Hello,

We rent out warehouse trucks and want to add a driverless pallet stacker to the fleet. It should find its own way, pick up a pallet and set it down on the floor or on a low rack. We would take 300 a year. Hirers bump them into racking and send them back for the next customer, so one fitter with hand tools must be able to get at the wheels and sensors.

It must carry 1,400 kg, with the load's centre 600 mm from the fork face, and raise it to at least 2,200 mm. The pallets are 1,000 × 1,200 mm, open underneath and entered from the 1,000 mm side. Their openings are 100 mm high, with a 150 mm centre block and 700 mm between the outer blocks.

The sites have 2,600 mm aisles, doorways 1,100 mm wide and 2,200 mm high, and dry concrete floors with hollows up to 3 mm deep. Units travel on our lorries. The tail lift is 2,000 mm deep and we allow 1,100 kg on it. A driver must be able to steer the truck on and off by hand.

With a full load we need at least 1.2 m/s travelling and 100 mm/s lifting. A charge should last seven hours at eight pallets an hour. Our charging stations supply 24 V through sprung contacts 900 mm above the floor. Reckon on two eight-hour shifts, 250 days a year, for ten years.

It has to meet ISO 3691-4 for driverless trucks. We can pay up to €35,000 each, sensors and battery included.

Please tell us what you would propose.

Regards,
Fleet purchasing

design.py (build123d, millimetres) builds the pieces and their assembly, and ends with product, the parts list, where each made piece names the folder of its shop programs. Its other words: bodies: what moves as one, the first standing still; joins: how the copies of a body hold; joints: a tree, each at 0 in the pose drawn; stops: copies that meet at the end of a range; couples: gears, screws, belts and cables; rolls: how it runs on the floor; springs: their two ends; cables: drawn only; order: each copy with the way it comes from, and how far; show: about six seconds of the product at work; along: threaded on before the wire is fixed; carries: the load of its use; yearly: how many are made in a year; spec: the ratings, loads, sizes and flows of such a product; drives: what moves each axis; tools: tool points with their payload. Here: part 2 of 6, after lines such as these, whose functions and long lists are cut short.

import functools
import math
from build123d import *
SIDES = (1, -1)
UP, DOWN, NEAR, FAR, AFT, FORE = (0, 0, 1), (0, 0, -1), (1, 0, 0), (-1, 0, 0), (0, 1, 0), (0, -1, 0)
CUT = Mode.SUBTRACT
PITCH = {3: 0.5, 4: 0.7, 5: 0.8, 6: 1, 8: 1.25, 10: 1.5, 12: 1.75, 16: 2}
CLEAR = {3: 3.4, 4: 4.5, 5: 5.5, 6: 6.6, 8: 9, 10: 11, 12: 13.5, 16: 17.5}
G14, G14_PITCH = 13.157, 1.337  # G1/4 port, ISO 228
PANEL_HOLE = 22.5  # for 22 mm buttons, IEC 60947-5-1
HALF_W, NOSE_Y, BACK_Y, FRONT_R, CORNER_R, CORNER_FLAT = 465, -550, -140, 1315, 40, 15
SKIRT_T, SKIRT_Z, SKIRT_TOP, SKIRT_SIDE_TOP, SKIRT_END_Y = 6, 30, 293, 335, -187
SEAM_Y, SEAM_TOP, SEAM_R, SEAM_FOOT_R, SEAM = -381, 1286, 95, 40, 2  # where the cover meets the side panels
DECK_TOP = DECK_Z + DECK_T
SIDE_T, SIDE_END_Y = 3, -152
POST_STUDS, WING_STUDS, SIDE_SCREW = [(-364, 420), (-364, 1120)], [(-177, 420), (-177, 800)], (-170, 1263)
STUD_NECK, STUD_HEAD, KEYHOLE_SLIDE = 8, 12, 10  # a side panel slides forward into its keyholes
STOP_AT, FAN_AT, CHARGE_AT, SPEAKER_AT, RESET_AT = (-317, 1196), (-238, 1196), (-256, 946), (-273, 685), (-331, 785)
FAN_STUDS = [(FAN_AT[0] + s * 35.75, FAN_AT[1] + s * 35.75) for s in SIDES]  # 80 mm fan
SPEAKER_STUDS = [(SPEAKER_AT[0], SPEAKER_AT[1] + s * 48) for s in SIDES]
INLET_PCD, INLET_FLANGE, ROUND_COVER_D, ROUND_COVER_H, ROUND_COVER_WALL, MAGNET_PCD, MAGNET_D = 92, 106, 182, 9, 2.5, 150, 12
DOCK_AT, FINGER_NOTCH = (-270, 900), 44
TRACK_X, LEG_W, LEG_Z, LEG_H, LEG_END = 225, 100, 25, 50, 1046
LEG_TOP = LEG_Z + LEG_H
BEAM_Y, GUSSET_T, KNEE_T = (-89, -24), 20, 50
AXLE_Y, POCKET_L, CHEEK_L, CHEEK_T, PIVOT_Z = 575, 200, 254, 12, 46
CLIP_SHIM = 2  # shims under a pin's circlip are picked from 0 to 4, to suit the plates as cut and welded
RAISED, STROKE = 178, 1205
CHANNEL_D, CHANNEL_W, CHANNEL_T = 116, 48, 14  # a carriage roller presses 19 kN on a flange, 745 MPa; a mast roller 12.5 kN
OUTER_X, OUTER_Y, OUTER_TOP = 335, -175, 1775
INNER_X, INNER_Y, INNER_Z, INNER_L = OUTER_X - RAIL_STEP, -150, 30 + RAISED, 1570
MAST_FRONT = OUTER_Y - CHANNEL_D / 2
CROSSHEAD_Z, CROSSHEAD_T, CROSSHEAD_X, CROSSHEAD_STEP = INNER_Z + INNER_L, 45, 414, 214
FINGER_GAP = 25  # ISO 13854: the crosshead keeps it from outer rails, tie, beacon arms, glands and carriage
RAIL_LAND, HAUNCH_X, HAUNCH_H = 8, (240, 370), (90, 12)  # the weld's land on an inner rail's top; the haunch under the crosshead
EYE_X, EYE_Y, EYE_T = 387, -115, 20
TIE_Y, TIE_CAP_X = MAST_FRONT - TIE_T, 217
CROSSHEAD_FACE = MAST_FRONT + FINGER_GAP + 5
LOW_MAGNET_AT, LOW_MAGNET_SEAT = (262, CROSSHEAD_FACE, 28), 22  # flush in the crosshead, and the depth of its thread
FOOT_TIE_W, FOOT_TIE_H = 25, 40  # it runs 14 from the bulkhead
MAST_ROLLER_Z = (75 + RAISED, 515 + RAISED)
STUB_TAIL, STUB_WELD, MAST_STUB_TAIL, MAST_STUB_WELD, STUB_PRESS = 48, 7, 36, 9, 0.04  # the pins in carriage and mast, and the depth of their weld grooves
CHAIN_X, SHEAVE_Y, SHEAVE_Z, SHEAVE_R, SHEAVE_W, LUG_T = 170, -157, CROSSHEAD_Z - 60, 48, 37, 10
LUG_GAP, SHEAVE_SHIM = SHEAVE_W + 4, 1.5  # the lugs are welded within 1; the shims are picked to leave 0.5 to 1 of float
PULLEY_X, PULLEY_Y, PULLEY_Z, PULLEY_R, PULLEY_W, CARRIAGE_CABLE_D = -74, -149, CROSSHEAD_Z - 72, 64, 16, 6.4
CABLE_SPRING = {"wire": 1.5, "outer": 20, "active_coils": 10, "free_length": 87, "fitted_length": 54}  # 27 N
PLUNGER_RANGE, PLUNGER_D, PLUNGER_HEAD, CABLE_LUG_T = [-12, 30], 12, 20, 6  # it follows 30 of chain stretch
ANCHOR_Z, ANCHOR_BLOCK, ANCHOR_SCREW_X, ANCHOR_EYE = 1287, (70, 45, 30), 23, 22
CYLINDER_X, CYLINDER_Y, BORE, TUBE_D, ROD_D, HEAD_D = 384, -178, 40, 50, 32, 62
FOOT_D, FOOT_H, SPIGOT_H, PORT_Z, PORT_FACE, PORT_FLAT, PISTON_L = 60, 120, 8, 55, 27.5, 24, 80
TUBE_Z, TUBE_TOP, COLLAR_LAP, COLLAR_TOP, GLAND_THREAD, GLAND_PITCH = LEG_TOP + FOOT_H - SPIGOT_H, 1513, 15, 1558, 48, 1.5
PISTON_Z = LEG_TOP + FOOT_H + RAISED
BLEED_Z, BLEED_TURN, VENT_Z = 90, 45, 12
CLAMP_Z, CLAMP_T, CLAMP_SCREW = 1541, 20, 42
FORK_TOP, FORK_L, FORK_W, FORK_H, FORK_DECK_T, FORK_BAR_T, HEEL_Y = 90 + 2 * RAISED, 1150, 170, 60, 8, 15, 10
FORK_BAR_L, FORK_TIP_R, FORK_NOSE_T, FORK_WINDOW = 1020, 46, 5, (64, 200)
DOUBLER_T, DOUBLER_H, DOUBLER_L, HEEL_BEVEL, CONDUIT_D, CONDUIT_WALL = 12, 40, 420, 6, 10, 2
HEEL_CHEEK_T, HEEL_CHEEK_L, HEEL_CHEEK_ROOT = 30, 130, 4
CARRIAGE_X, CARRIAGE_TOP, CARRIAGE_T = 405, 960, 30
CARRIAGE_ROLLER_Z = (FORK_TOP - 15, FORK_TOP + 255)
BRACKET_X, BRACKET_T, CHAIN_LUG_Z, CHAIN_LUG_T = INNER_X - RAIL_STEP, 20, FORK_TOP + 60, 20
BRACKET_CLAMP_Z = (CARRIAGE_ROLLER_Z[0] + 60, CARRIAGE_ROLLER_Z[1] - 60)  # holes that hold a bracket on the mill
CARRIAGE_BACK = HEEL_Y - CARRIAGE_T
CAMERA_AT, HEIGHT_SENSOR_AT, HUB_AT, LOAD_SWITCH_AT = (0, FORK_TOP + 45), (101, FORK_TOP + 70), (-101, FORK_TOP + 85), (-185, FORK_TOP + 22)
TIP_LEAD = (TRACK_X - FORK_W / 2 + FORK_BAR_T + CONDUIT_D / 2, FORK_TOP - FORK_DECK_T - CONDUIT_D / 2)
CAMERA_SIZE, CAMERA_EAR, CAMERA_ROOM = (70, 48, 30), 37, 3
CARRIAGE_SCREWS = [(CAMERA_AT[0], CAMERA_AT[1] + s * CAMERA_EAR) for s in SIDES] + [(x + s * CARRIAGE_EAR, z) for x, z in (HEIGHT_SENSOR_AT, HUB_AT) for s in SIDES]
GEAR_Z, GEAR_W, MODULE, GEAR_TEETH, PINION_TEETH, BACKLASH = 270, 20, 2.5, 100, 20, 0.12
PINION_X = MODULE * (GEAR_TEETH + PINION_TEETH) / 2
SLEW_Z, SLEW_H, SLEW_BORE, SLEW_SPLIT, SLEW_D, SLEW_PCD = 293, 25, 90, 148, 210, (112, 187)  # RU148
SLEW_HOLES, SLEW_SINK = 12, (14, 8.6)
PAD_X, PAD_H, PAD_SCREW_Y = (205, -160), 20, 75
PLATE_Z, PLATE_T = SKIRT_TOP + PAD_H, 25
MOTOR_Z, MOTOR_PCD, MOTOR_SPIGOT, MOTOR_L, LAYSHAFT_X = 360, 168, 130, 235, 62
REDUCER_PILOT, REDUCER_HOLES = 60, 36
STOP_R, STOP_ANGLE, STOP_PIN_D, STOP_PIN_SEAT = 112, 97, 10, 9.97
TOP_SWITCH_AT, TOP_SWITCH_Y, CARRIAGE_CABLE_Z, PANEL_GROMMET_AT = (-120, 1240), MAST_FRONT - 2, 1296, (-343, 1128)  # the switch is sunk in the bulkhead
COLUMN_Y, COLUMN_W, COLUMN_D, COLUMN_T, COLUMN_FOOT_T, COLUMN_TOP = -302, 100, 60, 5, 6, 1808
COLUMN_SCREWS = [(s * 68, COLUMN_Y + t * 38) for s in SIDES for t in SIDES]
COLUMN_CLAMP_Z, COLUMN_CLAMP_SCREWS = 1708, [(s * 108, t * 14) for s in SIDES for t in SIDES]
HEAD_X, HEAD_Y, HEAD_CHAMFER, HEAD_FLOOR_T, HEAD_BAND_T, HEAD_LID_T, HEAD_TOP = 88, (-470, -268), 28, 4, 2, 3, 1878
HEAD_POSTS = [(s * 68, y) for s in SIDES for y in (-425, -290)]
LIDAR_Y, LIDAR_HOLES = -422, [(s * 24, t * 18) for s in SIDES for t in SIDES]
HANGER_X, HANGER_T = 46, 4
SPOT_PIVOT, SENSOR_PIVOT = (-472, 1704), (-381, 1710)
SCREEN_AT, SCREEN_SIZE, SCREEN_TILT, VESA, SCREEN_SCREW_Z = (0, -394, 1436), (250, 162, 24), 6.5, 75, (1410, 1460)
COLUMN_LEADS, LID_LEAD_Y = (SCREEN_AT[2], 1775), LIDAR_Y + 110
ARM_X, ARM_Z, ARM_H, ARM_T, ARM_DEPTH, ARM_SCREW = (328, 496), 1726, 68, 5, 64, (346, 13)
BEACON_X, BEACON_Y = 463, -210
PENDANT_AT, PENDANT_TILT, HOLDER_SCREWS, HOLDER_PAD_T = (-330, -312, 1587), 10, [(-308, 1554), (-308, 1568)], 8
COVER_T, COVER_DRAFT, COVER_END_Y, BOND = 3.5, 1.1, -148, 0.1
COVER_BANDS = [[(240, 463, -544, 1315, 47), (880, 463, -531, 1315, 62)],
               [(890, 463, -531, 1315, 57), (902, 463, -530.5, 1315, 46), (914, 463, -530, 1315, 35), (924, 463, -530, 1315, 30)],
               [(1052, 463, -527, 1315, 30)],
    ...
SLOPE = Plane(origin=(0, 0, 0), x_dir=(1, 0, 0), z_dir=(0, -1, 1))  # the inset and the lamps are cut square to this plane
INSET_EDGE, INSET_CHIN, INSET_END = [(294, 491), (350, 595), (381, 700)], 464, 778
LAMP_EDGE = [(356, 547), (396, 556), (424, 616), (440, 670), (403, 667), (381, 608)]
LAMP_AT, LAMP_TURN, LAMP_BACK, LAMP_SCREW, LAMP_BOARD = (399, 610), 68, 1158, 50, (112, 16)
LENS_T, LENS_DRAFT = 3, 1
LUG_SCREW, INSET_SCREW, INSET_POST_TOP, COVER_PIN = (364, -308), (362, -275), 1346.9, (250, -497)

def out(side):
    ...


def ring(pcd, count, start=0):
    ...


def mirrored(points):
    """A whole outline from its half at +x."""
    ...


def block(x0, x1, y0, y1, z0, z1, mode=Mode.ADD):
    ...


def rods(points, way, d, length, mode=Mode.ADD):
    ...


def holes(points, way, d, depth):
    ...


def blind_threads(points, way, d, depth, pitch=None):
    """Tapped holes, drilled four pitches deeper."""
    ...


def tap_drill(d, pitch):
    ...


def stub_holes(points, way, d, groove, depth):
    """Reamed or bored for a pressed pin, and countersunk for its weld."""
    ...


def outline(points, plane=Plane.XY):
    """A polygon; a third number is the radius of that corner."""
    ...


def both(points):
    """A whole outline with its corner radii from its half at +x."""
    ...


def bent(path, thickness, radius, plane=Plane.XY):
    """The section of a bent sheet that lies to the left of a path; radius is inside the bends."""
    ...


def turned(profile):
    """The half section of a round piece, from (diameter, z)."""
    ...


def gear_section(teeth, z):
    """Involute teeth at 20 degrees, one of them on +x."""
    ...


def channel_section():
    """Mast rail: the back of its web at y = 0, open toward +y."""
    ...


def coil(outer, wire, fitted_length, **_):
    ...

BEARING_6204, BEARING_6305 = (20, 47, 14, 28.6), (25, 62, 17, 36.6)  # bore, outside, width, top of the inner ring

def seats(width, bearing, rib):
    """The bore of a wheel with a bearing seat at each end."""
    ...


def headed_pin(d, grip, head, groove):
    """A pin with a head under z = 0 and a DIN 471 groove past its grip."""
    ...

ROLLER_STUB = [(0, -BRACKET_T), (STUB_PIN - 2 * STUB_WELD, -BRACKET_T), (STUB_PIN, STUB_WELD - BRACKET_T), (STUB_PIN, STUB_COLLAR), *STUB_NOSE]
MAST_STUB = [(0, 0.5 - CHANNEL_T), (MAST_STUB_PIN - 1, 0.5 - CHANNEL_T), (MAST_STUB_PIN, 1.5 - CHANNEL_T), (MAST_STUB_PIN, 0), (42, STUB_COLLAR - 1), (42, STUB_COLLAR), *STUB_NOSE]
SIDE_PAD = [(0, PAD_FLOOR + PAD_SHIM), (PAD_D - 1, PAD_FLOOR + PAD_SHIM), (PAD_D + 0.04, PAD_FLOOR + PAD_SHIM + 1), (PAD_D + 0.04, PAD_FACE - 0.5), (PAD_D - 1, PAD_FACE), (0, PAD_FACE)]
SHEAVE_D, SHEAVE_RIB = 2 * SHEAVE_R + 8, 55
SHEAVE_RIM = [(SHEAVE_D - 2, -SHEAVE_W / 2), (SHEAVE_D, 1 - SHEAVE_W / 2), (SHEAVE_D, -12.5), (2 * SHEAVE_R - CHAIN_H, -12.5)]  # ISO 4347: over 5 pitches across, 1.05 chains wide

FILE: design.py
SHEAVE = [*SHEAVE_RIM, *((d, -z) for d, z in reversed(SHEAVE_RIM)), *seats(SHEAVE_W, BEARING_6305, SHEAVE_RIB)]
SHEAVE_PIN = headed_pin(24.97, LUG_GAP + 2 * LUG_T + CLIP_SHIM + 0.2, 34, 23.9)
PULLEY_HALF = [(12.2, -PULLEY_W / 2), (2 * PULLEY_R + 10, -PULLEY_W / 2), (2 * PULLEY_R + 10, -4), (2 * PULLEY_R - 7, -4)]
CABLE_PULLEY = [*PULLEY_HALF, *((d, -z) for d, z in reversed(PULLEY_HALF))]
ANCHOR_SHANK, ANCHOR_PLAIN, ANCHOR_D, ANCHOR_HEAD = 52, 3, 26, ANCHOR_EYE + 7.9
COMB_SLOT, COMB_X, COMB_FLOOR = 5.2, 4.95, ANCHOR_EYE - 9  # ISO 4347 clevis: the inner link's two packs lie each side of a 4.7 finger
ADJUSTER_SHANK, ADJUSTER_PLAIN, ADJUSTER_RISE = 104, 3, 50  # 32 of take-up: two pitches of chain
CHAIN_ANCHOR, CHAIN_ADJUSTER = ([(0, -length), (13, -length), (16, 1.5 - length), (16, 0), (ANCHOR_D, 0), (ANCHOR_D, ANCHOR_HEAD - 1), (ANCHOR_D - 2, ANCHOR_HEAD), (0, ANCHOR_HEAD)]
                                for length in (ANCHOR_SHANK, ADJUSTER_SHANK))


def make_inner_channel():
    with BuildPart() as part:
        extrude(channel_section(), INNER_L, UP)
        stub_holes([(OUTER_Y - INNER_Y, 0, z - INNER_Z) for z in MAST_ROLLER_Z], AFT, MAST_STUB_TAIL, MAST_STUB_WELD, CHANNEL_T)
    return part.part


def make_far_inner_channel():
    return mirror(make_inner_channel(), Plane.YZ)


def make_foot_tie():
    """Carries the magnet that trips the top switch, flush in its face"""
    with BuildPart() as part:
        block(CHANNEL_W - INNER_X, INNER_X - CHANNEL_W, -FOOT_TIE_W, 0, 0, FOOT_TIE_H)
        holes([(TOP_SWITCH_AT[0], 0, FOOT_TIE_H / 2)], FORE, 12, FOOT_TIE_W)
    return part.part


def make_crosshead():
    """Sinks past the outer rails, so that the forks reach the floor. Its ends reach round them at a finger's gap; on their inner side its edge lies
    behind the inner rail's back, so that nothing overhangs there"""
    front, rear, bridge = MAST_FRONT + FINGER_GAP, INNER_Y + CHANNEL_D / 2, CARRIAGE_BACK - FINGER_GAP
    ends, inside, outside, behind = CROSSHEAD_FACE, INNER_X - RAIL_LAND, OUTER_X + FINGER_GAP, OUTER_Y + CHANNEL_D / 2 + FINGER_GAP
    edge = [(150, rear, 40), (225, bridge, 30), (380, bridge, 20), (CROSSHEAD_X, -100, 10), (CROSSHEAD_X, ends, 8), (outside, ends, 3), (outside, behind, FINGER_GAP - 1),
            (inside, behind, RAIL_LAND), (inside, ends, 3), (CROSSHEAD_STEP, ends, 2), (CROSSHEAD_STEP, front, 2)]
    with BuildPart() as part:
        extrude(outline(both(edge)), CROSSHEAD_T, UP)
        holes([(s * CYLINDER_X, CYLINDER_Y, 0) for s in SIDES], UP, KEEPER_D + 2 * ROD_FLOAT, CROSSHEAD_T)
        blind_threads([LOW_MAGNET_AT], AFT, 12, LOW_MAGNET_SEAT, 1)
    return part.part


def make_crosshead_haunch():
    """Takes a rod's push from the crosshead's narrow bridge down into the inner rail"""
    (x0, x1), (deep, tip) = HAUNCH_X, HAUNCH_H
    with BuildPart() as part:
        extrude(outline([(x0, 0), (x0, -deep, 5), (INNER_X, -deep, 10), (x1, -tip, 5), (x1, 0)], Plane.XZ), CROSSHEAD_T / 2, both=True)
    return part.part


def make_lifting_eye():
    """For hoisting the inner mast in and out."""
    with BuildPart() as part:
        extrude(outline(both([(27, 0), (27, 52, 26)]), Plane.XZ), EYE_T, FORE)
        holes([(0, 0, 24)], FORE, 28, EYE_T)
    return part.part


def lug_section(z):
    return outline(both([(40, CROSSHEAD_Z - z), (28, -28, 26)]), Plane.YZ)


def make_sheave_lug():
    with BuildPart() as part:
        extrude(lug_section(SHEAVE_Z), LUG_T / 2, both=True)
        holes([(-LUG_T / 2, 0, 0)], NEAR, 25, LUG_T)
    return part.part


def make_pulley_lug():
    with BuildPart() as part:
        extrude(lug_section(PULLEY_Z), LUG_T / 2, both=True)
        holes([(-LUG_T / 2, 0, 0)], NEAR, 10, LUG_T)
    return part.part


def make_roller_stub():
    """Pressed into a carriage bracket and welded from both faces: 30 MPa in the welds at 19 kN"""
    with BuildPart() as part:
        revolve(turned(ROLLER_STUB))
    return part.part


def make_mast_stub():
    """Pressed into an inner rail and welded on the roller's side, where it is bent most: 35 MPa in the weld at 12.5 kN"""
    with BuildPart() as part:
        revolve(turned(MAST_STUB))
    return part.part


def make_side_pad():
    """Runs on the greased web of the next rail and takes side thrust: 0.6 MPa m/s with the rated load 100 off centre"""
    with BuildPart() as part:
        revolve(turned(SIDE_PAD))
    return part.part


def make_sheave():
    with BuildPart() as part:
        revolve(turned(SHEAVE))
    return part.part


def make_sheave_pin():
    with BuildPart() as part:
        revolve(turned(SHEAVE_PIN))
    return part.part


def make_cable_pulley():
    """The carriage cable runs over it at ten diameters' radius, beside the far chain. The crosshead stands close over its rims and keeps a slack cable in"""
    with BuildPart() as part:
        revolve(turned(CABLE_PULLEY))
    return part.part


def make_anchor_block():
    """Screwed on after the inner mast has gone in. The anchor ends flush in its thread, 12 over the foot tie's highest place"""
    wide, deep, high = ANCHOR_BLOCK
    with BuildPart() as part:
        block(-wide / 2, wide / 2, 0, deep, 0, high)
        holes([(0, SHEAVE_Y - SHEAVE_R - MAST_FRONT, 0)], UP, 16, high)
        blind_threads([(s * ANCHOR_SCREW_X, 0, high / 2) for s in SIDES], AFT, 12, 30)
    return part.part


def combed_bolt(profile):
    with BuildPart() as part:
        revolve(turned(profile))
        for s in SIDES:
            block(s * COMB_X - COMB_SLOT / 2, s * COMB_X + COMB_SLOT / 2, -ANCHOR_D / 2, ANCHOR_D / 2, COMB_FLOOR, ANCHOR_HEAD, CUT)
        holes([(-ANCHOR_D / 2, 0, ANCHOR_EYE)], NEAR, 6, ANCHOR_D)
    return part.part


def make_chain_anchor():
    """Holds a chain to the outer mast"""
    return combed_bolt(CHAIN_ANCHOR)


def make_chain_adjuster():
    """Holds a chain to the carriage; its nuts level the forks and take up wear"""
    return combed_bolt(CHAIN_ADJUSTER)


# ---------------------------------------------------------------- cylinders

CYLINDER_FOOT = [(0, 0), (FOOT_D - 2, 0), (FOOT_D, 1), (FOOT_D, FOOT_H - SPIGOT_H), (BORE - 0.1, FOOT_H - SPIGOT_H), (BORE - 0.1, FOOT_H - 1), (BORE - 2.1, FOOT_H), (0, FOOT_H)]
COLLAR_L, COLLAR_THREAD_END, COLLAR_CORE, COLLAR_CONE = COLLAR_TOP - TUBE_TOP, 14, 46.4, 10
CYLINDER_COLLAR = [(HEAD_D - 2, -COLLAR_LAP), (HEAD_D, 1 - COLLAR_LAP), (HEAD_D, COLLAR_L - 0.5), (HEAD_D - 1, COLLAR_L), (GLAND_THREAD, COLLAR_L),
                   (GLAND_THREAD, COLLAR_THREAD_END), (COLLAR_CORE, COLLAR_THREAD_END), (COLLAR_CORE, COLLAR_CONE), (BORE + 0.3, 0), (TUBE_D + 0.2, 0), (TUBE_D + 0.2, -COLLAR_LAP)]
GLAND_NOSE, GLAND_H, GLAND_THREAD_L = LEG_TOP + FOOT_H + PISTON_L + STROKE - COLLAR_TOP, 17, 28  # the piston stops on the nose
WIPER_H, SEAL_D, BAND_D, ROD_BUSH_D, ROD_BUSH_L = 5, 34, 37, 36, 30
ROD_BUSH_Z = GLAND_H - WIPER_H - ROD_BUSH_L
TUBE_L, LEAD_IN = TUBE_TOP - TUBE_Z, (0.9, 1.6)  # ground cones of 16 degrees on tube and rod, on the diameter and long
CYLINDER_TUBE = [(BORE, 0), (TUBE_D, 0), (TUBE_D, TUBE_L), (BORE + LEAD_IN[0], TUBE_L), (BORE, TUBE_L - LEAD_IN[1])]
GLAND = [(38, GLAND_NOSE), (39, GLAND_NOSE + 0.5), (39, -GLAND_THREAD_L), (GLAND_THREAD - 3, -GLAND_THREAD_L), (GLAND_THREAD, 1.5 - GLAND_THREAD_L), (GLAND_THREAD, -4),
         (45, -4), (45, 0), (HEAD_D, 0), (HEAD_D, GLAND_H - 1), (HEAD_D - 2, GLAND_H), (40, GLAND_H), (40, GLAND_H - WIPER_H), (ROD_BUSH_D + 1, GLAND_H - WIPER_H),
         (ROD_BUSH_D, GLAND_H - WIPER_H - 1), (ROD_BUSH_D, ROD_BUSH_Z), (ROD_D + 1, ROD_BUSH_Z), (ROD_D + 1, GLAND_NOSE + 0.5), (ROD_D + 2, GLAND_NOSE)]
SEAL_Z, BAND_Z, STUD_L = (10, 17), (35, 60), 24
SEAL_LIP = SEAL_D + 2  # the cup snaps over it; the oil presses it against the land above
PISTON = [(0, 0), (SEAL_LIP - 4, 0), (SEAL_LIP, 3), (SEAL_LIP, SEAL_Z[0]), (SEAL_D, SEAL_Z[0]), (SEAL_D, SEAL_Z[1]), (BORE - 0.4, SEAL_Z[1]),
          (BORE - 0.4, BAND_Z[0]), (BAND_D, BAND_Z[0]), (BAND_D, BAND_Z[1]), (BORE - 0.4, BAND_Z[1]), (BORE - 0.4, PISTON_L), (13, PISTON_L), (13, PISTON_L + 4),
          (16, PISTON_L + 4), (16, PISTON_L + STUD_L - 1.5), (13, PISTON_L + STUD_L), (0, PISTON_L + STUD_L)]
# A rod only pushes: a ball washer takes the crosshead's tilt, and a PTFE-faced washer lets it shift ROD_FLOAT any way, twice the lean of the laden mast
ROD_FLOAT, KEEPER_D, KEEPER_HEAD, KEEPER_PLAY, ROD_SEAT_H, ROD_SLIDER_T = 4, 16, (36, 7), 0.5, 10, 1.5
ROD_TOP = CROSSHEAD_Z - ROD_SLIDER_T - ROD_SEAT_H
ROD_L, KEEPER_L = ROD_TOP - PISTON_Z - PISTON_L, CROSSHEAD_Z + CROSSHEAD_T + KEEPER_PLAY - ROD_TOP
PISTON_ROD = [(0, 0), (ROD_D, 0), (ROD_D, ROD_L - LEAD_IN[1]), (ROD_D - LEAD_IN[0], ROD_L), (0, ROD_L)]
KEEPER_TOP = KEEPER_L + KEEPER_HEAD[1]
BALL_WASHER, BALL_SEAT = [(17, 0), (30, 0), (30, 1.5), (17, 5.4)], [(19, 4.8), (25, 3), (40, 3), (40, ROD_SEAT_H), (19, ROD_SEAT_H)]
ROD_KEEPER = [(CLEAR[10], 0), (KEEPER_D - 1, 0), (KEEPER_D, 0.5), (KEEPER_D, KEEPER_L), (KEEPER_HEAD[0], KEEPER_L), (KEEPER_HEAD[0], KEEPER_TOP - 2), (KEEPER_HEAD[0] - 4, KEEPER_TOP),
              (22.4, KEEPER_TOP), (CLEAR[10], KEEPER_TOP - 5.7)]


def make_cylinder_foot():
    with BuildPart() as part:
        revolve(turned(CYLINDER_FOOT))
        holes([(0, 0, FOOT_H)], DOWN, 15, FOOT_H - PORT_Z + 8)
        block(-FOOT_D, FOOT_D, -FOOT_D, -PORT_FACE, PORT_Z - PORT_FLAT / 2, PORT_Z + PORT_FLAT / 2, CUT)  # for the valve's sealing ring
        holes([(0, -PORT_FACE, PORT_Z)], AFT, G14, 15)
        holes([(0, -PORT_FACE, PORT_Z)], AFT, tap_drill(G14, G14_PITCH), PORT_FACE)
        with Locations(Rot(0, 0, BLEED_TURN)):
            holes([(0, -FOOT_D / 2, BLEED_Z)], AFT, 8, 12)
            holes([(0, -FOOT_D / 2, BLEED_Z)], AFT, tap_drill(8, PITCH[8]), FOOT_D / 2)
        blind_threads([(0, 0, 0)], UP, 10, 24)
    return part.part


def make_cylinder_tube():
    """Honed tube without a cross hole; a cone at its mouth takes the seal from the collar."""
    with BuildPart() as part:
        revolve(turned(CYLINDER_TUBE))
    return part.part


def make_cylinder_collar():
    """Its cone of 17 degrees closes the seal and leads it into the tube. The rod side breathes through a filter above the cone, where the seal is still free."""
    with BuildPart() as part:
        revolve(turned(CYLINDER_COLLAR))
        holes([(0, HEAD_D / 2, VENT_Z)], FORE, 5, HEAD_D / 2)
    return part.part


def make_gland():
    with BuildPart() as part:
        revolve(turned(GLAND))
        holes([(s * 25.5, 0, GLAND_H) for s in SIDES], DOWN, 5.5, 6)  # for a pin spanner
    return part.part


def make_piston():
    with BuildPart() as part:
        revolve(turned(PISTON))
    return part.part


def make_piston_rod():
    with BuildPart() as part:
        revolve(turned(PISTON_ROD))
        blind_threads([(0, 0, 0)], UP, 16, STUD_L + 5)
        blind_threads([(0, 0, ROD_L)], DOWN, 10, 22)
    return part.part


def make_rod_keeper():
    """Screwed tight on a rod's end, it stands loose in the crosshead and keeps the two together"""
    with BuildPart() as part:
        revolve(turned(ROD_KEEPER))
    return part.part


def make_cylinder_saddle():
    with BuildPart() as part:
        extrude(Rot(0, 0, 90) * outline(both([(52, 1), (52, 31), (38, 36), (38, CYLINDER_X - OUTER_X)]), Plane.XY.offset(-CLAMP_T / 2)), CLAMP_T, UP)
        holes([(0, 0, -CLAMP_T / 2)], UP, HEAD_D + 0.1, CLAMP_T)
        blind_threads([(-1, s * CLAMP_SCREW, 0) for s in SIDES], FAR, 8, 20)
    return part.part


def make_cylinder_cap():
    with BuildPart() as part:
        extrude(Rot(0, 0, -90) * outline(both([(52, 1), (52, 15), (35, 15), (34, 42, 26)]), Plane.XY.offset(-CLAMP_T / 2)), CLAMP_T, UP)
        holes([(0, 0, -CLAMP_T / 2)], UP, HEAD_D + 0.1, CLAMP_T)
        holes([(15, s * CLAMP_SCREW, 0) for s in SIDES], FAR, CLEAR[8], 14)
    return part.part


# ---------------------------------------------------------------- carriage and forks

FORK_UNDER = FORK_TOP - FORK_DECK_T
FORK_BAR_H = FORK_H - FORK_DECK_T
FORK_TAPER_Y, FORK_NOSE_H = 974, 40  # the underside rises to the tip
TIP_CENTRE = FORK_L - FORK_TIP_R
TIP_TURN = math.atan2(FORK_W / 2, TIP_CENTRE - FORK_BAR_L) - math.asin(FORK_TIP_R / math.hypot(FORK_W / 2, TIP_CENTRE - FORK_BAR_L))


def make_carriage_plate():
    bottom, arch = FORK_TOP - FORK_H, FORK_UNDER - 2
    legs = [(TRACK_X - LEG_W / 2 - 6, bottom), (TRACK_X - LEG_W / 2 - 6, arch, 9), (TRACK_X + LEG_W / 2 + 6, arch, 9), (TRACK_X + LEG_W / 2 + 6, bottom)]
    with BuildPart() as part:
        extrude(outline(both([*legs, (CARRIAGE_X, bottom, 10), (CARRIAGE_X, 821, 10), (345, CARRIAGE_TOP, 10)]), Plane.XZ), CARRIAGE_T, FORE)
        # windows
        extrude(outline(both([(170, FORK_TOP + 125, 30), (170, CARRIAGE_TOP - 50, 30)]), Plane.XZ), CARRIAGE_T, FORE, mode=CUT)
        for s in SIDES:
            extrude(outline([(s * 285, FORK_TOP + 125, 20), (s * 360, FORK_TOP + 125, 20), (s * 360, 810, 20), (s * 320, 905, 12), (s * 285, 905, 12)], Plane.XZ), CARRIAGE_T,
                    FORE, mode=CUT)
        blind_threads([(x, -CARRIAGE_T, z) for x, z in CARRIAGE_SCREWS], AFT, 5, 11)
        holes([(LOAD_SWITCH_AT[0], -CARRIAGE_T, LOAD_SWITCH_AT[1])], AFT, 12, CARRIAGE_T)  # the load switch lies below the face that stops the pallet
        with BuildSketch(Plane.XZ):  # the camera stands in this window
            with Locations(CAMERA_AT):
                RectangleRounded(CAMERA_SIZE[0] + 2 * CAMERA_ROOM, CAMERA_SIZE[1] + 2 * CAMERA_ROOM, 6)
        extrude(amount=CARRIAGE_T, mode=CUT)
        holes([(s * TIP_LEAD[0], 0, TIP_LEAD[1]) for s in SIDES], FORE, 6.6, CARRIAGE_T)  # sensor leads
    return part.part


def make_carriage_bracket():
    """Reaches over the base beam into the inner mast"""
    plate, (low, high), rim = CARRIAGE_BACK, CARRIAGE_ROLLER_Z, STUB_TAIL / 2 + STUB_WELD + 5
    with BuildPart() as part:
        extrude(outline([(plate, FORK_UNDER), (plate, high + rim), (INNER_Y - rim, high + rim, 20), (INNER_Y - rim, low - rim, 20), (INNER_Y + rim, low - rim, 20),
                         (BEAM_Y[0] - 10, FORK_UNDER, 20)], Plane.YZ), BRACKET_T / 2, both=True)
        stub_holes([(BRACKET_T / 2, INNER_Y, z) for z in CARRIAGE_ROLLER_Z], FAR, STUB_TAIL, STUB_WELD, BRACKET_T)
        holes([(BRACKET_T / 2, INNER_Y, z) for z in BRACKET_CLAMP_Z], FAR, CLEAR[8], BRACKET_T)
    return part.part


def make_far_carriage_bracket():
    return mirror(make_carriage_bracket(), Plane.YZ)


def make_chain_lug():
    chain, inside = SHEAVE_Y + SHEAVE_R, BRACKET_X - BRACKET_T - CHAIN_X
    with BuildPart() as part:
        extrude(outline([(inside, CARRIAGE_BACK), (-19, CARRIAGE_BACK), (-19, chain - 30, 15), (inside, chain - 30)]), CHAIN_LUG_T / 2, both=True)
        holes([(0, chain, -CHAIN_LUG_T / 2)], UP, CLEAR[16], CHAIN_LUG_T)
    return part.part


PLUNGER_SHOULDER, PLUNGER_GROOVE = CABLE_SPRING["fitted_length"] - PLUNGER_RANGE[1], CABLE_SPRING["fitted_length"] + CABLE_LUG_T - PLUNGER_RANGE[0]
CABLE_PLUNGER = [(8, -PLUNGER_HEAD), (26, -PLUNGER_HEAD), (26, 0), (16, 0), (16, PLUNGER_SHOULDER), (PLUNGER_D, PLUNGER_SHOULDER), (PLUNGER_D, PLUNGER_GROOVE), (11.5, PLUNGER_GROOVE),
                 (11.5, PLUNGER_GROOVE + 1.1), (PLUNGER_D, PLUNGER_GROOVE + 1.1), (PLUNGER_D, PLUNGER_GROOVE + 4), (PLUNGER_D - 2, PLUNGER_GROOVE + 5), (8, PLUNGER_GROOVE + 5)]


def make_cable_lug():
    """Guides the plunger that keeps the carriage cable taut"""
    cable = PULLEY_Y + PULLEY_R
    with BuildPart() as part:
        extrude(outline(both([(18, CARRIAGE_BACK), (18, cable - 18, 12)])), CABLE_LUG_T, UP)
        holes([(0, cable, 0)], UP, PLUNGER_D + 0.5, CABLE_LUG_T)
    return part.part

def make_cable_plunger():
    """The carriage cable runs through it and is gripped by a gland in its head; a spring presses it down"""
    with BuildPart() as part:
        revolve(turned(CABLE_PLUNGER))
        blind_threads([(0, 0, -PLUNGER_HEAD)], UP, 16, 10.5, 1.5)
    return part.part


def make_cable_spring():
    return coil(**CABLE_SPRING)


def fork_nose_path():
    """The taper from the end of the bars to the corner that the round tip cuts off."""
    return [(FORK_W / 2, FORK_BAR_L), (0, FORK_BAR_L + FORK_W / 2 / math.tan(TIP_TURN)), (-FORK_W / 2, FORK_BAR_L)]


def make_fork_deck():
    bar_end, tip, _ = fork_nose_path()
    with BuildPart() as part:
        extrude(outline(both([(FORK_W / 2, 0), bar_end, (*tip, FORK_TIP_R)])), FORK_DECK_T, UP)
        chamfer(part.edges().filter_by(Axis.X).group_by(Axis.Y)[0].sort_by(Axis.Z)[-1], HEEL_BEVEL)  # welded through to the carriage plate
        with BuildSketch():
            with Locations((0, AXLE_Y - HEEL_Y)):
                RectangleRounded(*FORK_WINDOW, 12)
        extrude(amount=FORK_DECK_T, mode=CUT)
    return part.part


def make_fork_bar():
    with BuildPart() as part:
        extrude(outline([(0, 0), (0, -FORK_BAR_H), (FORK_TAPER_Y, -FORK_BAR_H), (FORK_BAR_L - 1.9, -FORK_NOSE_H), (FORK_BAR_L - 1.9, 0)], Plane.YZ), FORK_BAR_T / 2, both=True)
    return part.part


def make_fork_doubler():
    """Stiffens a bar from inside, toward the heel"""
    with BuildPart() as part:
        extrude(outline([(0, 0), (DOUBLER_L, 0), (DOUBLER_L, 12), (DOUBLER_L - 120, DOUBLER_H), (0, DOUBLER_H)], Plane.YZ), DOUBLER_T / 2, both=True)
    return part.part


def make_heel_cheek():
    """Widens a fork's heel on each side, and is welded through to the carriage plate in its bevel. At the rated load the deck bears 75 MPa,
    and 145 at the ground toe of its weld: 0.9 million rated lifts at FAT 112"""
    root, bevel = HEEL_CHEEK_ROOT, HEEL_CHEEK_T - HEEL_CHEEK_ROOT
    with BuildPart() as part:
        extrude(outline([(0, 0), (root, 0), (HEEL_CHEEK_T, bevel), (HEEL_CHEEK_T, bevel + 10, 20), (root, HEEL_CHEEK_L), (0, HEEL_CHEEK_L)]), FORK_H / 2, both=True)
    return part.part


def make_fork_conduit():
    """Guards a tip sensor's lead in the corner under the deck"""
    with BuildPart() as part:
        rods([(0, 0, 0)], UP, CONDUIT_D, FORK_BAR_L - 10)
        holes([(0, 0, 0)], UP, CONDUIT_D - 2 * CONDUIT_WALL, FORK_BAR_L - 10)
    return part.part


def make_fork_nose():
    with BuildPart() as part:
        extrude(bent(fork_nose_path(), FORK_NOSE_T, FORK_TIP_R - FORK_NOSE_T), FORK_NOSE_H, DOWN)
        holes([(0, FORK_L + 1, -FORK_NOSE_H / 2)], FORE, 14, 10)  # the tip sensor looks through here
    return part.part


def make_tip_tab():
    """Holds the sensor in a fork's tip"""
    with BuildPart() as part:
        block(-15, 15, -6, 0, -36, 0)
        holes([(0, 0, -FORK_NOSE_H / 2)], FORE, 12, 6)
    return part.part


# ---------------------------------------------------------------- drive and steering

GEAR_D, PINION_D, PINION_W = MODULE * (GEAR_TEETH + 2), MODULE * (PINION_TEETH + 2), GEAR_W + 4
KEY_W, KEYWAY_TO, SLEW_SEAT, REDUCER_SEAT = 6, 12.8, SLEW_D + 0.16, REDUCER_PILOT + 0.1
RING_GEAR = [(SLEW_BORE + 1, 0), (GEAR_D, 0), (GEAR_D, GEAR_W), (SLEW_SPLIT - 2, GEAR_W), (SLEW_SPLIT - 2, SLEW_Z - GEAR_Z), (SLEW_BORE + 3, SLEW_Z - GEAR_Z),
             (SLEW_BORE, SLEW_Z - GEAR_Z - 1.5), (SLEW_BORE, 0.5)]
PINION = [(21, 0), (PINION_D, 0), (PINION_D, PINION_W), (21, PINION_W), (20, PINION_W - 0.5), (20, 0.5)]
ADAPTER_H = MOTOR_Z - SLEW_Z - SLEW_H
MOTOR_ADAPTER = [(SLEW_BORE + 1, 0), (SLEW_SPLIT - 3, 0), (SLEW_SPLIT - 2, 0.5), (SLEW_SPLIT - 2, ADAPTER_H - 12), (190, ADAPTER_H - 12), (190, ADAPTER_H - 1), (188, ADAPTER_H),
                 (MOTOR_SPIGOT + 2, ADAPTER_H), (MOTOR_SPIGOT, ADAPTER_H - 1), (MOTOR_SPIGOT, 10), (SLEW_BORE, 10), (SLEW_BORE, 0.5)]
UNIT_BOLTS, SLEW_BOLTS, MOTOR_BOLTS = ring(SLEW_PCD[0], SLEW_HOLES, 15), ring(SLEW_PCD[1], SLEW_HOLES, 15), ring(MOTOR_PCD, 4, 45)
REDUCER_BOLTS = [(s * REDUCER_HOLES, t * REDUCER_HOLES) for s in SIDES for t in SIDES]
PLATE_BOLTS = [(x, s * PAD_SCREW_Y) for x in PAD_X for s in SIDES]
STOP_PINS = [(-STOP_R * math.cos(math.radians(STOP_ANGLE)), s * STOP_R * math.sin(math.radians(STOP_ANGLE))) for s in SIDES]
PLATE_EDGE = [(PAD_X[0] + 18, -100, 15), (PAD_X[0] + 18, 100, 15), (0, 128, 200), (PAD_X[1] - 18, 100, 15), (PAD_X[1] - 18, -100, 15), (0, -128, 200)]


def make_drive_plate():
    """The drive module is built on it"""
    with BuildPart() as part:
        extrude(outline(PLATE_EDGE), PLATE_T, UP)
        holes([(0, 0, 0)], UP, SLEW_SPLIT + 4, PLATE_T)
        holes([(0, 0, 0)], UP, SLEW_SEAT, SLEW_Z + SLEW_H - PLATE_Z)
        holes([(PINION_X, 0, 0)], UP, REDUCER_SEAT, PLATE_T)
        holes([(x, y, 0) for x, y in SLEW_BOLTS], UP, 8, PLATE_T)
        holes([(x, y, 0) for x, y in PLATE_BOLTS], UP, CLEAR[12], PLATE_T)
        holes([(PINION_X + x, y, 0) for x, y in REDUCER_BOLTS], UP, 6, PLATE_T)
        holes([(x, y, 0) for x, y in STOP_PINS], UP, STOP_PIN_SEAT, PLATE_T)
        holes([(-STOP_R - 2, 0, 0)], UP, 12, PLATE_T)
    return part.part


def make_ring_gear():
    with BuildPart() as part:
        extrude(gear_section(GEAR_TEETH, 0), SLEW_Z - GEAR_Z, UP)
        revolve(turned(RING_GEAR), mode=Mode.INTERSECT)
        holes([(x, y, 0) for x, y in UNIT_BOLTS], UP, CLEAR[8], SLEW_Z - GEAR_Z)
        holes([(-STOP_R, 0, 0)], UP, STOP_PIN_SEAT, GEAR_W)
    return part.part


def make_pinion():
    with BuildPart() as part:
        extrude(gear_section(PINION_TEETH, 0), PINION_W, UP)
        revolve(turned([(0, 0), *PINION[:1], *PINION[:2:-1], (0, PINION_W)]), mode=CUT)
        block(0, KEYWAY_TO, -KEY_W / 2, KEY_W / 2, 0, PINION_W, CUT)  # DIN 6885
    return part.part


def make_motor_adapter():
    """Clamps the slewing bearing's inner ring and carries the traction motor"""
    with BuildPart() as part:
        revolve(turned(MOTOR_ADAPTER))
        holes([(x, y, 10) for x, y in UNIT_BOLTS], DOWN, CLEAR[8], 10)
        holes([(x, y, ADAPTER_H) for x, y in MOTOR_BOLTS], DOWN, 8, 12)
    return part.part


# ---------------------------------------------------------------- covers

def cover_section(z, half, nose, front_r, corner_r, rear, pitch):
    """A section of the cover, tilted about its nose by pitch; its sides open toward the rear by the forming draft."""
    draft = math.radians(COVER_DRAFT)
    turn = math.asin((half - corner_r) / (front_r - corner_r))
    x1, y1 = front_r * math.sin(turn), nose + front_r * (1 - math.cos(turn))
    x2, y2 = half - corner_r * (1 - math.cos(draft)), y1 + corner_r * (math.cos(turn) - math.sin(draft))
    x3 = x2 + (rear - y2) * math.tan(draft)
    with BuildLine() as line:
        ThreePointArc((-x1, y1), (0, nose), (x1, y1))
        RadiusArc((x1, y1), (x2, y2), -corner_r)
        Polyline((x2, y2), (x3, rear), (-x3, rear), (-x2, y2))
        RadiusArc((-x2, y2), (-x1, y1), -corner_r)
    return Pos(0, nose, z) * Rot(pitch, 0, 0) * Pos(0, -nose, 0) * line.wire()


@functools.cache
def skin(depth=0):
    """The body's outer shape as one solid, or what lies so deep inside it."""
    rows, wires = [row for band in COVER_BANDS for row in band], {}
    for k, (z, half, nose, front_r, corner_r) in enumerate(rows):
        below, above, top = rows[max(k - 1, 0)], rows[min(k + 1, len(rows) - 1)], k == len(rows) - 1
        lean, tuck = math.atan2(above[2] - below[2], above[0] - below[0]), math.atan2(below[1] - above[1], above[0] - below[0])
        drop = depth if top or k == 0 else depth * math.sin(lean)
        nose_in, half_in = (depth - drop * math.sin(lean)) / math.cos(lean), (depth - drop * math.sin(tuck)) / math.cos(tuck)
        pitch = COVER_DRAFT * min(1, max(0, z - SEAM_TOP) / 50)
        wires[z] = cover_section(z - drop, half - half_in, nose + nose_in, front_r - depth, corner_r - depth, BACK_Y + 20 + depth, pitch)
    bands = [[wires[row[0]] for row in (COVER_BANDS[k - 1][-1:] if k else []) + band] for k, band in enumerate(COVER_BANDS)]
    return Solid(Shell([*(face for band in bands for face in Shell.make_loft(band).faces()), Face(bands[0][0]), Face(bands[-1][-1])])).fix()


@functools.cache
def cover_shell():
    """The formed shell before its openings are cut."""
    with BuildPart() as part:
        add(skin())
        add(skin(COVER_T), mode=CUT)
        block(-500, 500, -600, COVER_END_Y, SKIRT_TOP + 1, 1400, Mode.INTERSECT)
    return part.part


def side_opening():
    edge, foot = SEAM_Y - SEAM / 2, SKIRT_TOP + 0.5
    return outline([(-480, foot - 30), (-100, foot - 30), (-100, SEAM_TOP + SEAM / 2), (edge, SEAM_TOP + SEAM / 2, SEAM_R), (edge, foot, SEAM_FOOT_R), (-480, foot)], Plane.YZ)


def inset_seam(inward, rear):
    """The seam round the inset, closed at the rear by the half outline given."""
    edge = [(x - inward, v + inward * (k == 0)) for k, (x, v) in enumerate(INSET_EDGE)]
    points = mirrored([*edge, *rear])
    with BuildSketch(SLOPE) as sketch:
        with BuildLine():
            Polyline(*points)
            ThreePointArc(points[-1], (0, INSET_CHIN + inward), points[0])
        make_face()
        for k, (x, v) in enumerate(points):
            fillet(sketch.vertices().sort_by_distance((x, v, 0))[0], 20 if min(k, len(points) - 1 - k) < len(edge) else 8)
    return sketch.sketch


def top_opening():
    """For the inset, the mast and the cylinders."""
    return inset_seam(0, [(INSET_EDGE[-1][0], 795), (416, 795), (416, 900)])


def inset_outline():
    """With a well for the deck, and notches for the pendant's cord."""
    cord = [(345, INSET_END), (345, 752), (315, 752), (315, INSET_END)]
    return inset_seam(SEAM, [(INSET_EDGE[-1][0] - SEAM, INSET_END), *cord, (268, INSET_END), (268, 700), (220, 672), (80, 662)])


def lamp_window(side, grown=0):
    with BuildSketch(SLOPE) as sketch:
        add(outline([(side * x, v, 60 if abs(v - 610) < 20 else 5) for x, v in LAMP_EDGE]))
        if grown:
            offset(amount=grown)
    return sketch.sketch


def make_front_cover():
    with BuildPart() as part:
        add(cover_shell())
        extrude(side_opening(), 500, both=True, mode=CUT)
        for opening in (top_opening(), lamp_window(1), lamp_window(-1)):
            extrude(opening, 1400, SLOPE.z_dir, mode=CUT)
    return part.part


def make_top_inset():
    with BuildPart() as part:
        add(cover_shell())
        extrude(inset_outline(), 1400, SLOPE.z_dir, mode=Mode.INTERSECT)
        holes([(s * INSET_SCREW[0], INSET_SCREW[1], 1360) for s in SIDES], DOWN, CLEAR[4], 20)
    return part.part


def lamp_place(side):
    """The back of a lamp, where its board is screwed on."""
    return SLOPE.location * Pos(side * LAMP_AT[0], LAMP_AT[1], LAMP_BACK) * Rot(0, 0, 90 + side * (LAMP_TURN - 90))


def lamp_plug(grown, depth, draft):
    """The near lamp's window, drawn out from behind with draft until it lies so deep under the skin."""
    with BuildPart() as part:
        extrude(Pos(SLOPE.z_dir * (LAMP_BACK - 10)) * lamp_window(1, grown), 60, tuple(SLOPE.z_dir), taper=draft)
        add(skin(depth), mode=Mode.INTERSECT)
    return part.part


@functools.cache
def make_near_lens():
    """Opal, so that it spreads the light. Stands in the cover's window from behind; its flange is bonded to the cover."""
    posts = [lamp_place(1) * Pos(s * LAMP_SCREW, 0, 0) for s in SIDES]
    with BuildPart() as bosses:
        with Locations(*posts):
            Cone(2.6, 3.1, 40, align=(Align.CENTER, Align.CENTER, Align.MIN))
        add(skin(LENS_T / 2), mode=Mode.INTERSECT)
    with BuildPart() as pilots:
        with Locations(*posts):
            Cone(1.25, 0.85, 40, align=(Align.CENTER, Align.CENTER, Align.MIN))
        add(skin(COVER_T + BOND), mode=Mode.INTERSECT)
    with BuildPart() as part:
        add(lamp_plug(0, 0, LENS_DRAFT))
        add(lamp_plug(3.6, COVER_T + BOND, -LENS_DRAFT))
        add(skin(COVER_T + 2.5), mode=CUT)
        add(lamp_plug(-2.5, LENS_T, LENS_DRAFT), mode=CUT)
        add(bosses.part)
        add(pilots.part, mode=CUT)
    return part.part


def make_far_lens():
    return mirror(make_near_lens(), Plane.YZ)


def make_near_cover_lug():
    """Bonded under the cover's shoulder and screwed to the deck; the inset is screwed to its post"""
    with BuildPart() as part:
        block(386, 420, -320, -262, DECK_TOP, 1360)
        add(skin(COVER_T + BOND), mode=Mode.INTERSECT)
        block(352, 386, -320, -262, DECK_TOP, DECK_TOP + 6)
        rods([(*INSET_SCREW, DECK_TOP)], UP, 14, INSET_POST_TOP - DECK_TOP)
        holes([(*INSET_SCREW, INSET_POST_TOP)], DOWN, 3.4, 16)
        holes([(*LUG_SCREW, DECK_TOP)], UP, CLEAR[6], 6)
    return part.part


def make_far_cover_lug():
    return mirror(make_near_cover_lug(), Plane.YZ)


def make_near_cover_foot():
    """Bonded inside the cover's lower edge; it drops over a screw head on the shelf"""
    x, y = COVER_PIN
    with BuildPart() as part:
        extrude(outline([(-518, SKIRT_TOP), (y + 12, SKIRT_TOP), (y + 12, SKIRT_TOP + 10), (y - 7, SKIRT_TOP + 10), (y - 7, SKIRT_TOP + 40), (-518, SKIRT_TOP + 40)],
                        Plane.YZ.offset(x - 20)), 40, NEAR)
        add(skin(COVER_T + BOND), mode=Mode.INTERSECT)
        holes([(x, y, SKIRT_TOP)], UP, 10.6, 10)
    return part.part


def make_far_cover_foot():
    return mirror(make_near_cover_foot(), Plane.YZ)


def make_inset_tab():
    """Bonded behind the inset; its tongue drops behind the cover's edge"""
    with BuildPart() as part:
        extrude(outline([(-497.5, 1146), (-492, 1146), (-482, 1194), (-482, 1200), (-497.5, 1200)], Plane.YZ), 40, both=True)
        add(skin(COVER_T + BOND), mode=Mode.INTERSECT)
    return part.part


def side_panel_section(near):
    """The same outline on both sides; the near panel has the charging inlet and the speaker, the far one the docking contacts."""
    front, top, foot = SEAM_Y + SEAM / 2, SEAM_TOP - SEAM / 2, SKIRT_SIDE_TOP + SEAM
    with BuildSketch() as sketch:
        add(outline([(front, foot, 2), (SIDE_END_Y, foot, 2), (SIDE_END_Y, top, 2), (front, top, SEAM_R - SEAM)]))
        with Locations(STOP_AT):
            Circle(PANEL_HOLE / 2, mode=CUT)
        with Locations(SIDE_SCREW):
            Circle(CLEAR[5] / 2, mode=CUT)
        with Locations(FAN_AT):
            Circle(5.5, mode=CUT)
            for radius, span in ((19, 55), (32, 68)):
                with PolarLocations(0, 4, 45):
                    SlotArc(Edge.make_circle(radius, start_angle=-span / 2, end_angle=span / 2), 6, mode=CUT)
        with Locations(CHARGE_AT if near else DOCK_AT):
            Circle(36, mode=CUT)
            with PolarLocations(INLET_PCD / 2, 4, 45):
                Circle(CLEAR[4] / 2, mode=CUT)
        if near:
            with Locations(RESET_AT):
                Circle(4.5, mode=CUT)
            for k in range(-2, 3):
                with Locations((SPEAKER_AT[0] + 13 * k, SPEAKER_AT[1])):
                    SlotOverall(68 - 22 * abs(k), 6, rotation=90, mode=CUT)
    return Plane.YZ * sketch.sketch


def make_near_side_panel():
    with BuildPart() as part:
        extrude(side_panel_section(True), SIDE_T, NEAR)
        holes([(0, y, z) for y, z in POST_STUDS + WING_STUDS], NEAR, STUD_NECK, SIDE_T)
        holes([(0, y, z) for y, z in FAN_STUDS + SPEAKER_STUDS], NEAR, 4, SIDE_T)
    return part.part


def make_far_side_panel():
    with BuildPart() as part:
        extrude(side_panel_section(False), SIDE_T, FAR)
        holes([(0, y, z) for y, z in POST_STUDS + WING_STUDS], FAR, STUD_NECK, SIDE_T)
    return part.part


def make_round_cover():
    """Lies over the charging inlet on three magnets."""
    rim, wall, magnets = ROUND_COVER_D / 2, ROUND_COVER_WALL, [(x, y, 0) for x, y in ring(MAGNET_PCD, 3, 90)]
    inside, rib = ROUND_COVER_H - wall, INLET_FLANGE / 2 + 0.3
    with BuildPart() as part:
        revolve(outline([(0, inside), (rim - wall - 0.3, inside, 2.5), (rim - wall, 0), (rim, 0), (rim - 0.3, ROUND_COVER_H, 5), (0, ROUND_COVER_H)], Plane.XZ))
        revolve(outline([(rib - 0.1, inside), (rib, 1.5), (rib + 0.8, 0.3), (rib + 1.6, 0.3), (rib + 1.8, inside)], Plane.XZ))  # centres it on the inlet's flange
        with Locations(*magnets):
            Cone(MAGNET_D / 2 + 1.5, MAGNET_D / 2 + 1.7, inside, align=(Align.CENTER, Align.CENTER, Align.MIN))
            Cone(MAGNET_D / 2 - 0.6, MAGNET_D / 2 - 0.8, inside, align=(Align.CENTER, Align.CENTER, Align.MIN), mode=CUT)
        holes(magnets, UP, MAGNET_D + 0.2, 3)
        extrude(finger_notch(inside), 20, AFT, mode=CUT)
    return part.part


def finger_notch(high):
    """In the rim's underside, for a fingertip"""
    return outline(both([(FINGER_NOTCH / 2, 0), (FINGER_NOTCH / 2 - 3, high)]), Plane.XZ.offset(ROUND_COVER_D / 2 + 1))


# ---------------------------------------------------------------- column, head and brackets

HEAD_FLOOR_TOP = COLUMN_TOP + HEAD_FLOOR_T
HEAD_INSIDE_H = HEAD_TOP - HEAD_LID_T - HEAD_FLOOR_TOP
SCREEN = Pos(*SCREEN_AT) * Rot(90 - SCREEN_TILT, 0, 0)  # z out of the glass
PENDANT = Pos(*PENDANT_AT) * Rot(PENDANT_TILT, 0, 0)  # z up the grip, from the underside of the head


def head_plan():
    front, rear = HEAD_Y
    return [(-HEAD_X, rear), (-HEAD_X, front + HEAD_CHAMFER), (HEAD_CHAMFER - HEAD_X, front), (HEAD_X - HEAD_CHAMFER, front), (HEAD_X, front + HEAD_CHAMFER), (HEAD_X, rear)]


def head_plate():
    return outline([(*p, 2 if p[1] == HEAD_Y[1] else 10) for p in head_plan()])


def make_column():
    with BuildPart() as part:
        with BuildSketch(Plane.XY.offset(DECK_TOP + COLUMN_FOOT_T)):
            RectangleRounded(COLUMN_W, COLUMN_D, 2 * COLUMN_T)
            RectangleRounded(COLUMN_W - 2 * COLUMN_T, COLUMN_D - 2 * COLUMN_T, COLUMN_T, mode=CUT)
        extrude(amount=COLUMN_TOP - DECK_TOP - COLUMN_FOOT_T)
        for s in SIDES:
            holes([(s * COLUMN_W / 2, 0, z) for z in SCREEN_SCREW_Z] + [(s * COLUMN_W / 2, t * 17, z) for t in SIDES for z in (1522, 1557, 1757)], out(-s), 5, COLUMN_T)
        holes([(0, -COLUMN_D / 2, z) for z in COLUMN_LEADS], AFT, 20, COLUMN_T)  # leads of screen, spot and obstacle sensor
    return part.part


def make_column_foot():
    with BuildPart() as part:
        with BuildSketch():
            RectangleRounded(164, 104, 8)
            Circle(24, mode=CUT)
        extrude(amount=COLUMN_FOOT_T)
        holes([(x, y - COLUMN_Y, 0) for x, y in COLUMN_SCREWS], UP, CLEAR[8], COLUMN_FOOT_T)
    return part.part


def make_column_clamp():
    x, y = COLUMN_W / 2 + 0.5, COLUMN_D / 2
    with BuildPart() as part:
        extrude(bent([(124, y), (x, y), (x, -y), (-x, -y), (-x, y), (-124, y)], 4, 4), 25, both=True)
        holes([(x, y, z) for x, z in COLUMN_CLAMP_SCREWS], FORE, CLEAR[5], 4)
    return part.part


def make_head_floor():
    with BuildPart() as part:
        extrude(head_plate(), HEAD_FLOOR_T, UP)
        holes([(0, COLUMN_Y, 0)], UP, 44, HEAD_FLOOR_T)
        holes([(x, y, 0) for x, y in HEAD_POSTS], UP, 4, HEAD_FLOOR_T)
    return part.part


def make_head_band():
    with BuildPart() as part:
        extrude(bent(head_plan(), HEAD_BAND_T, 8), HEAD_INSIDE_H, UP)
    return part.part


def make_head_back():
    with BuildPart() as part:
        block(HEAD_BAND_T - HEAD_X, HEAD_X - HEAD_BAND_T, -HEAD_BAND_T, 0, 0, HEAD_INSIDE_H)
    return part.part


def make_head_lid():
    with BuildPart() as part:
        extrude(head_plate(), HEAD_LID_T, UP)
        holes([(x, y, 0) for x, y in HEAD_POSTS], UP, CLEAR[4], HEAD_LID_T)
        holes([(x, LIDAR_Y + y, 0) for x, y in LIDAR_HOLES], UP, CLEAR[3], HEAD_LID_T)
        holes([(0, LID_LEAD_Y, 0)], UP, 14, HEAD_LID_T)
    return part.part


def make_sensor_cheek():
    """The spot and the obstacle sensor are clamped between two of these, at the tilt that they are set to."""
    (spot_y, spot_z), (sensor_y, sensor_z) = SPOT_PIVOT, SENSOR_PIVOT
    edge = [(-440, COLUMN_TOP), (-440, 1745, 10), (spot_y - 26, spot_z + 4, 14), (spot_y - 4, spot_z - 22, 14), (-420, 1712, 10),
            (sensor_y - 4, sensor_z - 30, 18), (sensor_y + 30, sensor_z, 18), (-375, 1750, 10), (-375, COLUMN_TOP)]
    with BuildPart() as part:
        extrude(outline(edge, Plane.YZ), HANGER_T / 2, both=True)
        holes([(-HANGER_T / 2, y, z) for y, z in (SPOT_PIVOT, SENSOR_PIVOT)], NEAR, CLEAR[6], HANGER_T)
        with BuildSketch(Plane.YZ):
            with Locations((-408, 1768)):
                SlotOverall(52, 30, rotation=90)
        extrude(amount=HANGER_T, both=True, mode=CUT)
    return part.part


def screen_bracket_holes():
    """Where the screws into the column pass, in the screen's own frame."""
    return [(SCREEN.inverse() * Pos(0, COLUMN_Y, z)).position for z in SCREEN_SCREW_Z]


def make_screen_bracket():
    """VESA 75 on its web."""
    x, back = COLUMN_W / 2 + 3, -SCREEN_SIZE[2]
    with BuildPart() as part:
        extrude(bent([(x, back - 88), (x, back), (-x, back), (-x, back - 88)], 3, 3, Plane.XZ), 50, both=True)
        holes([(s * VESA / 2, t * VESA / 2, back) for s in SIDES for t in SIDES], DOWN, CLEAR[4], 3)
        holes([(0, 0, back)], DOWN, 30, 3)
        holes([(-x, p.Y, p.Z) for p in screen_bracket_holes()], NEAR, CLEAR[5], 2 * x)
    return part.part


def make_beacon_arm():
    """The same top and bottom, so that it serves both sides. Its back lies on the tie at y = 0."""
    (x0, x1), z, rear, box, relief = ARM_X, ARM_H / 2, ARM_DEPTH - ARM_T, CROSSHEAD_X + FINGER_GAP + 1, 2 * ARM_T + 1
    with BuildPart() as part:
        extrude(bent([(rear, z), (-ARM_T, z), (-ARM_T, -z), (rear, -z)], ARM_T, ARM_T, Plane.YZ.offset(box)), x1 - relief - box, NEAR)
        extrude(bent([(box, -ARM_T), (x1, -ARM_T), (x1, rear)], ARM_T, ARM_T), z - relief, both=True)
        block(x1 - ARM_T, x1, relief - ARM_T, rear, -z, z)
        for s in SIDES:
            block(x1 - relief, x1 - ARM_T - 1, relief - ARM_T, rear, s * (z - ARM_T), s * z)
        block(x0, box - ARM_T, -ARM_T, 0, -z, z)
        block(box - ARM_T, box, -ARM_T, 0, relief + 1 - z, z - relief - 1)
        holes([(ARM_SCREW[0], 0, s * ARM_SCREW[1]) for s in SIDES], FORE, CLEAR[6], ARM_T)
        holes([(412, 0, 0)], FORE, 18, ARM_T)
        holes([(BEACON_X, BEACON_Y - TIE_Y, -z)], UP, PANEL_HOLE, ARM_H)
    return part.part


def make_holder_pad():
    """Welded to the far channel, so that no screw goes into the rail"""
    (x, low), (_, high) = HOLDER_SCREWS
    with BuildPart() as part:
        block(x - 24, x + 10, 0, -HOLDER_PAD_T, low - 24, high + 14)
        holes([(x, 0, z) for x, z in HOLDER_SCREWS], FORE, 5, HOLDER_PAD_T)
    return part.part
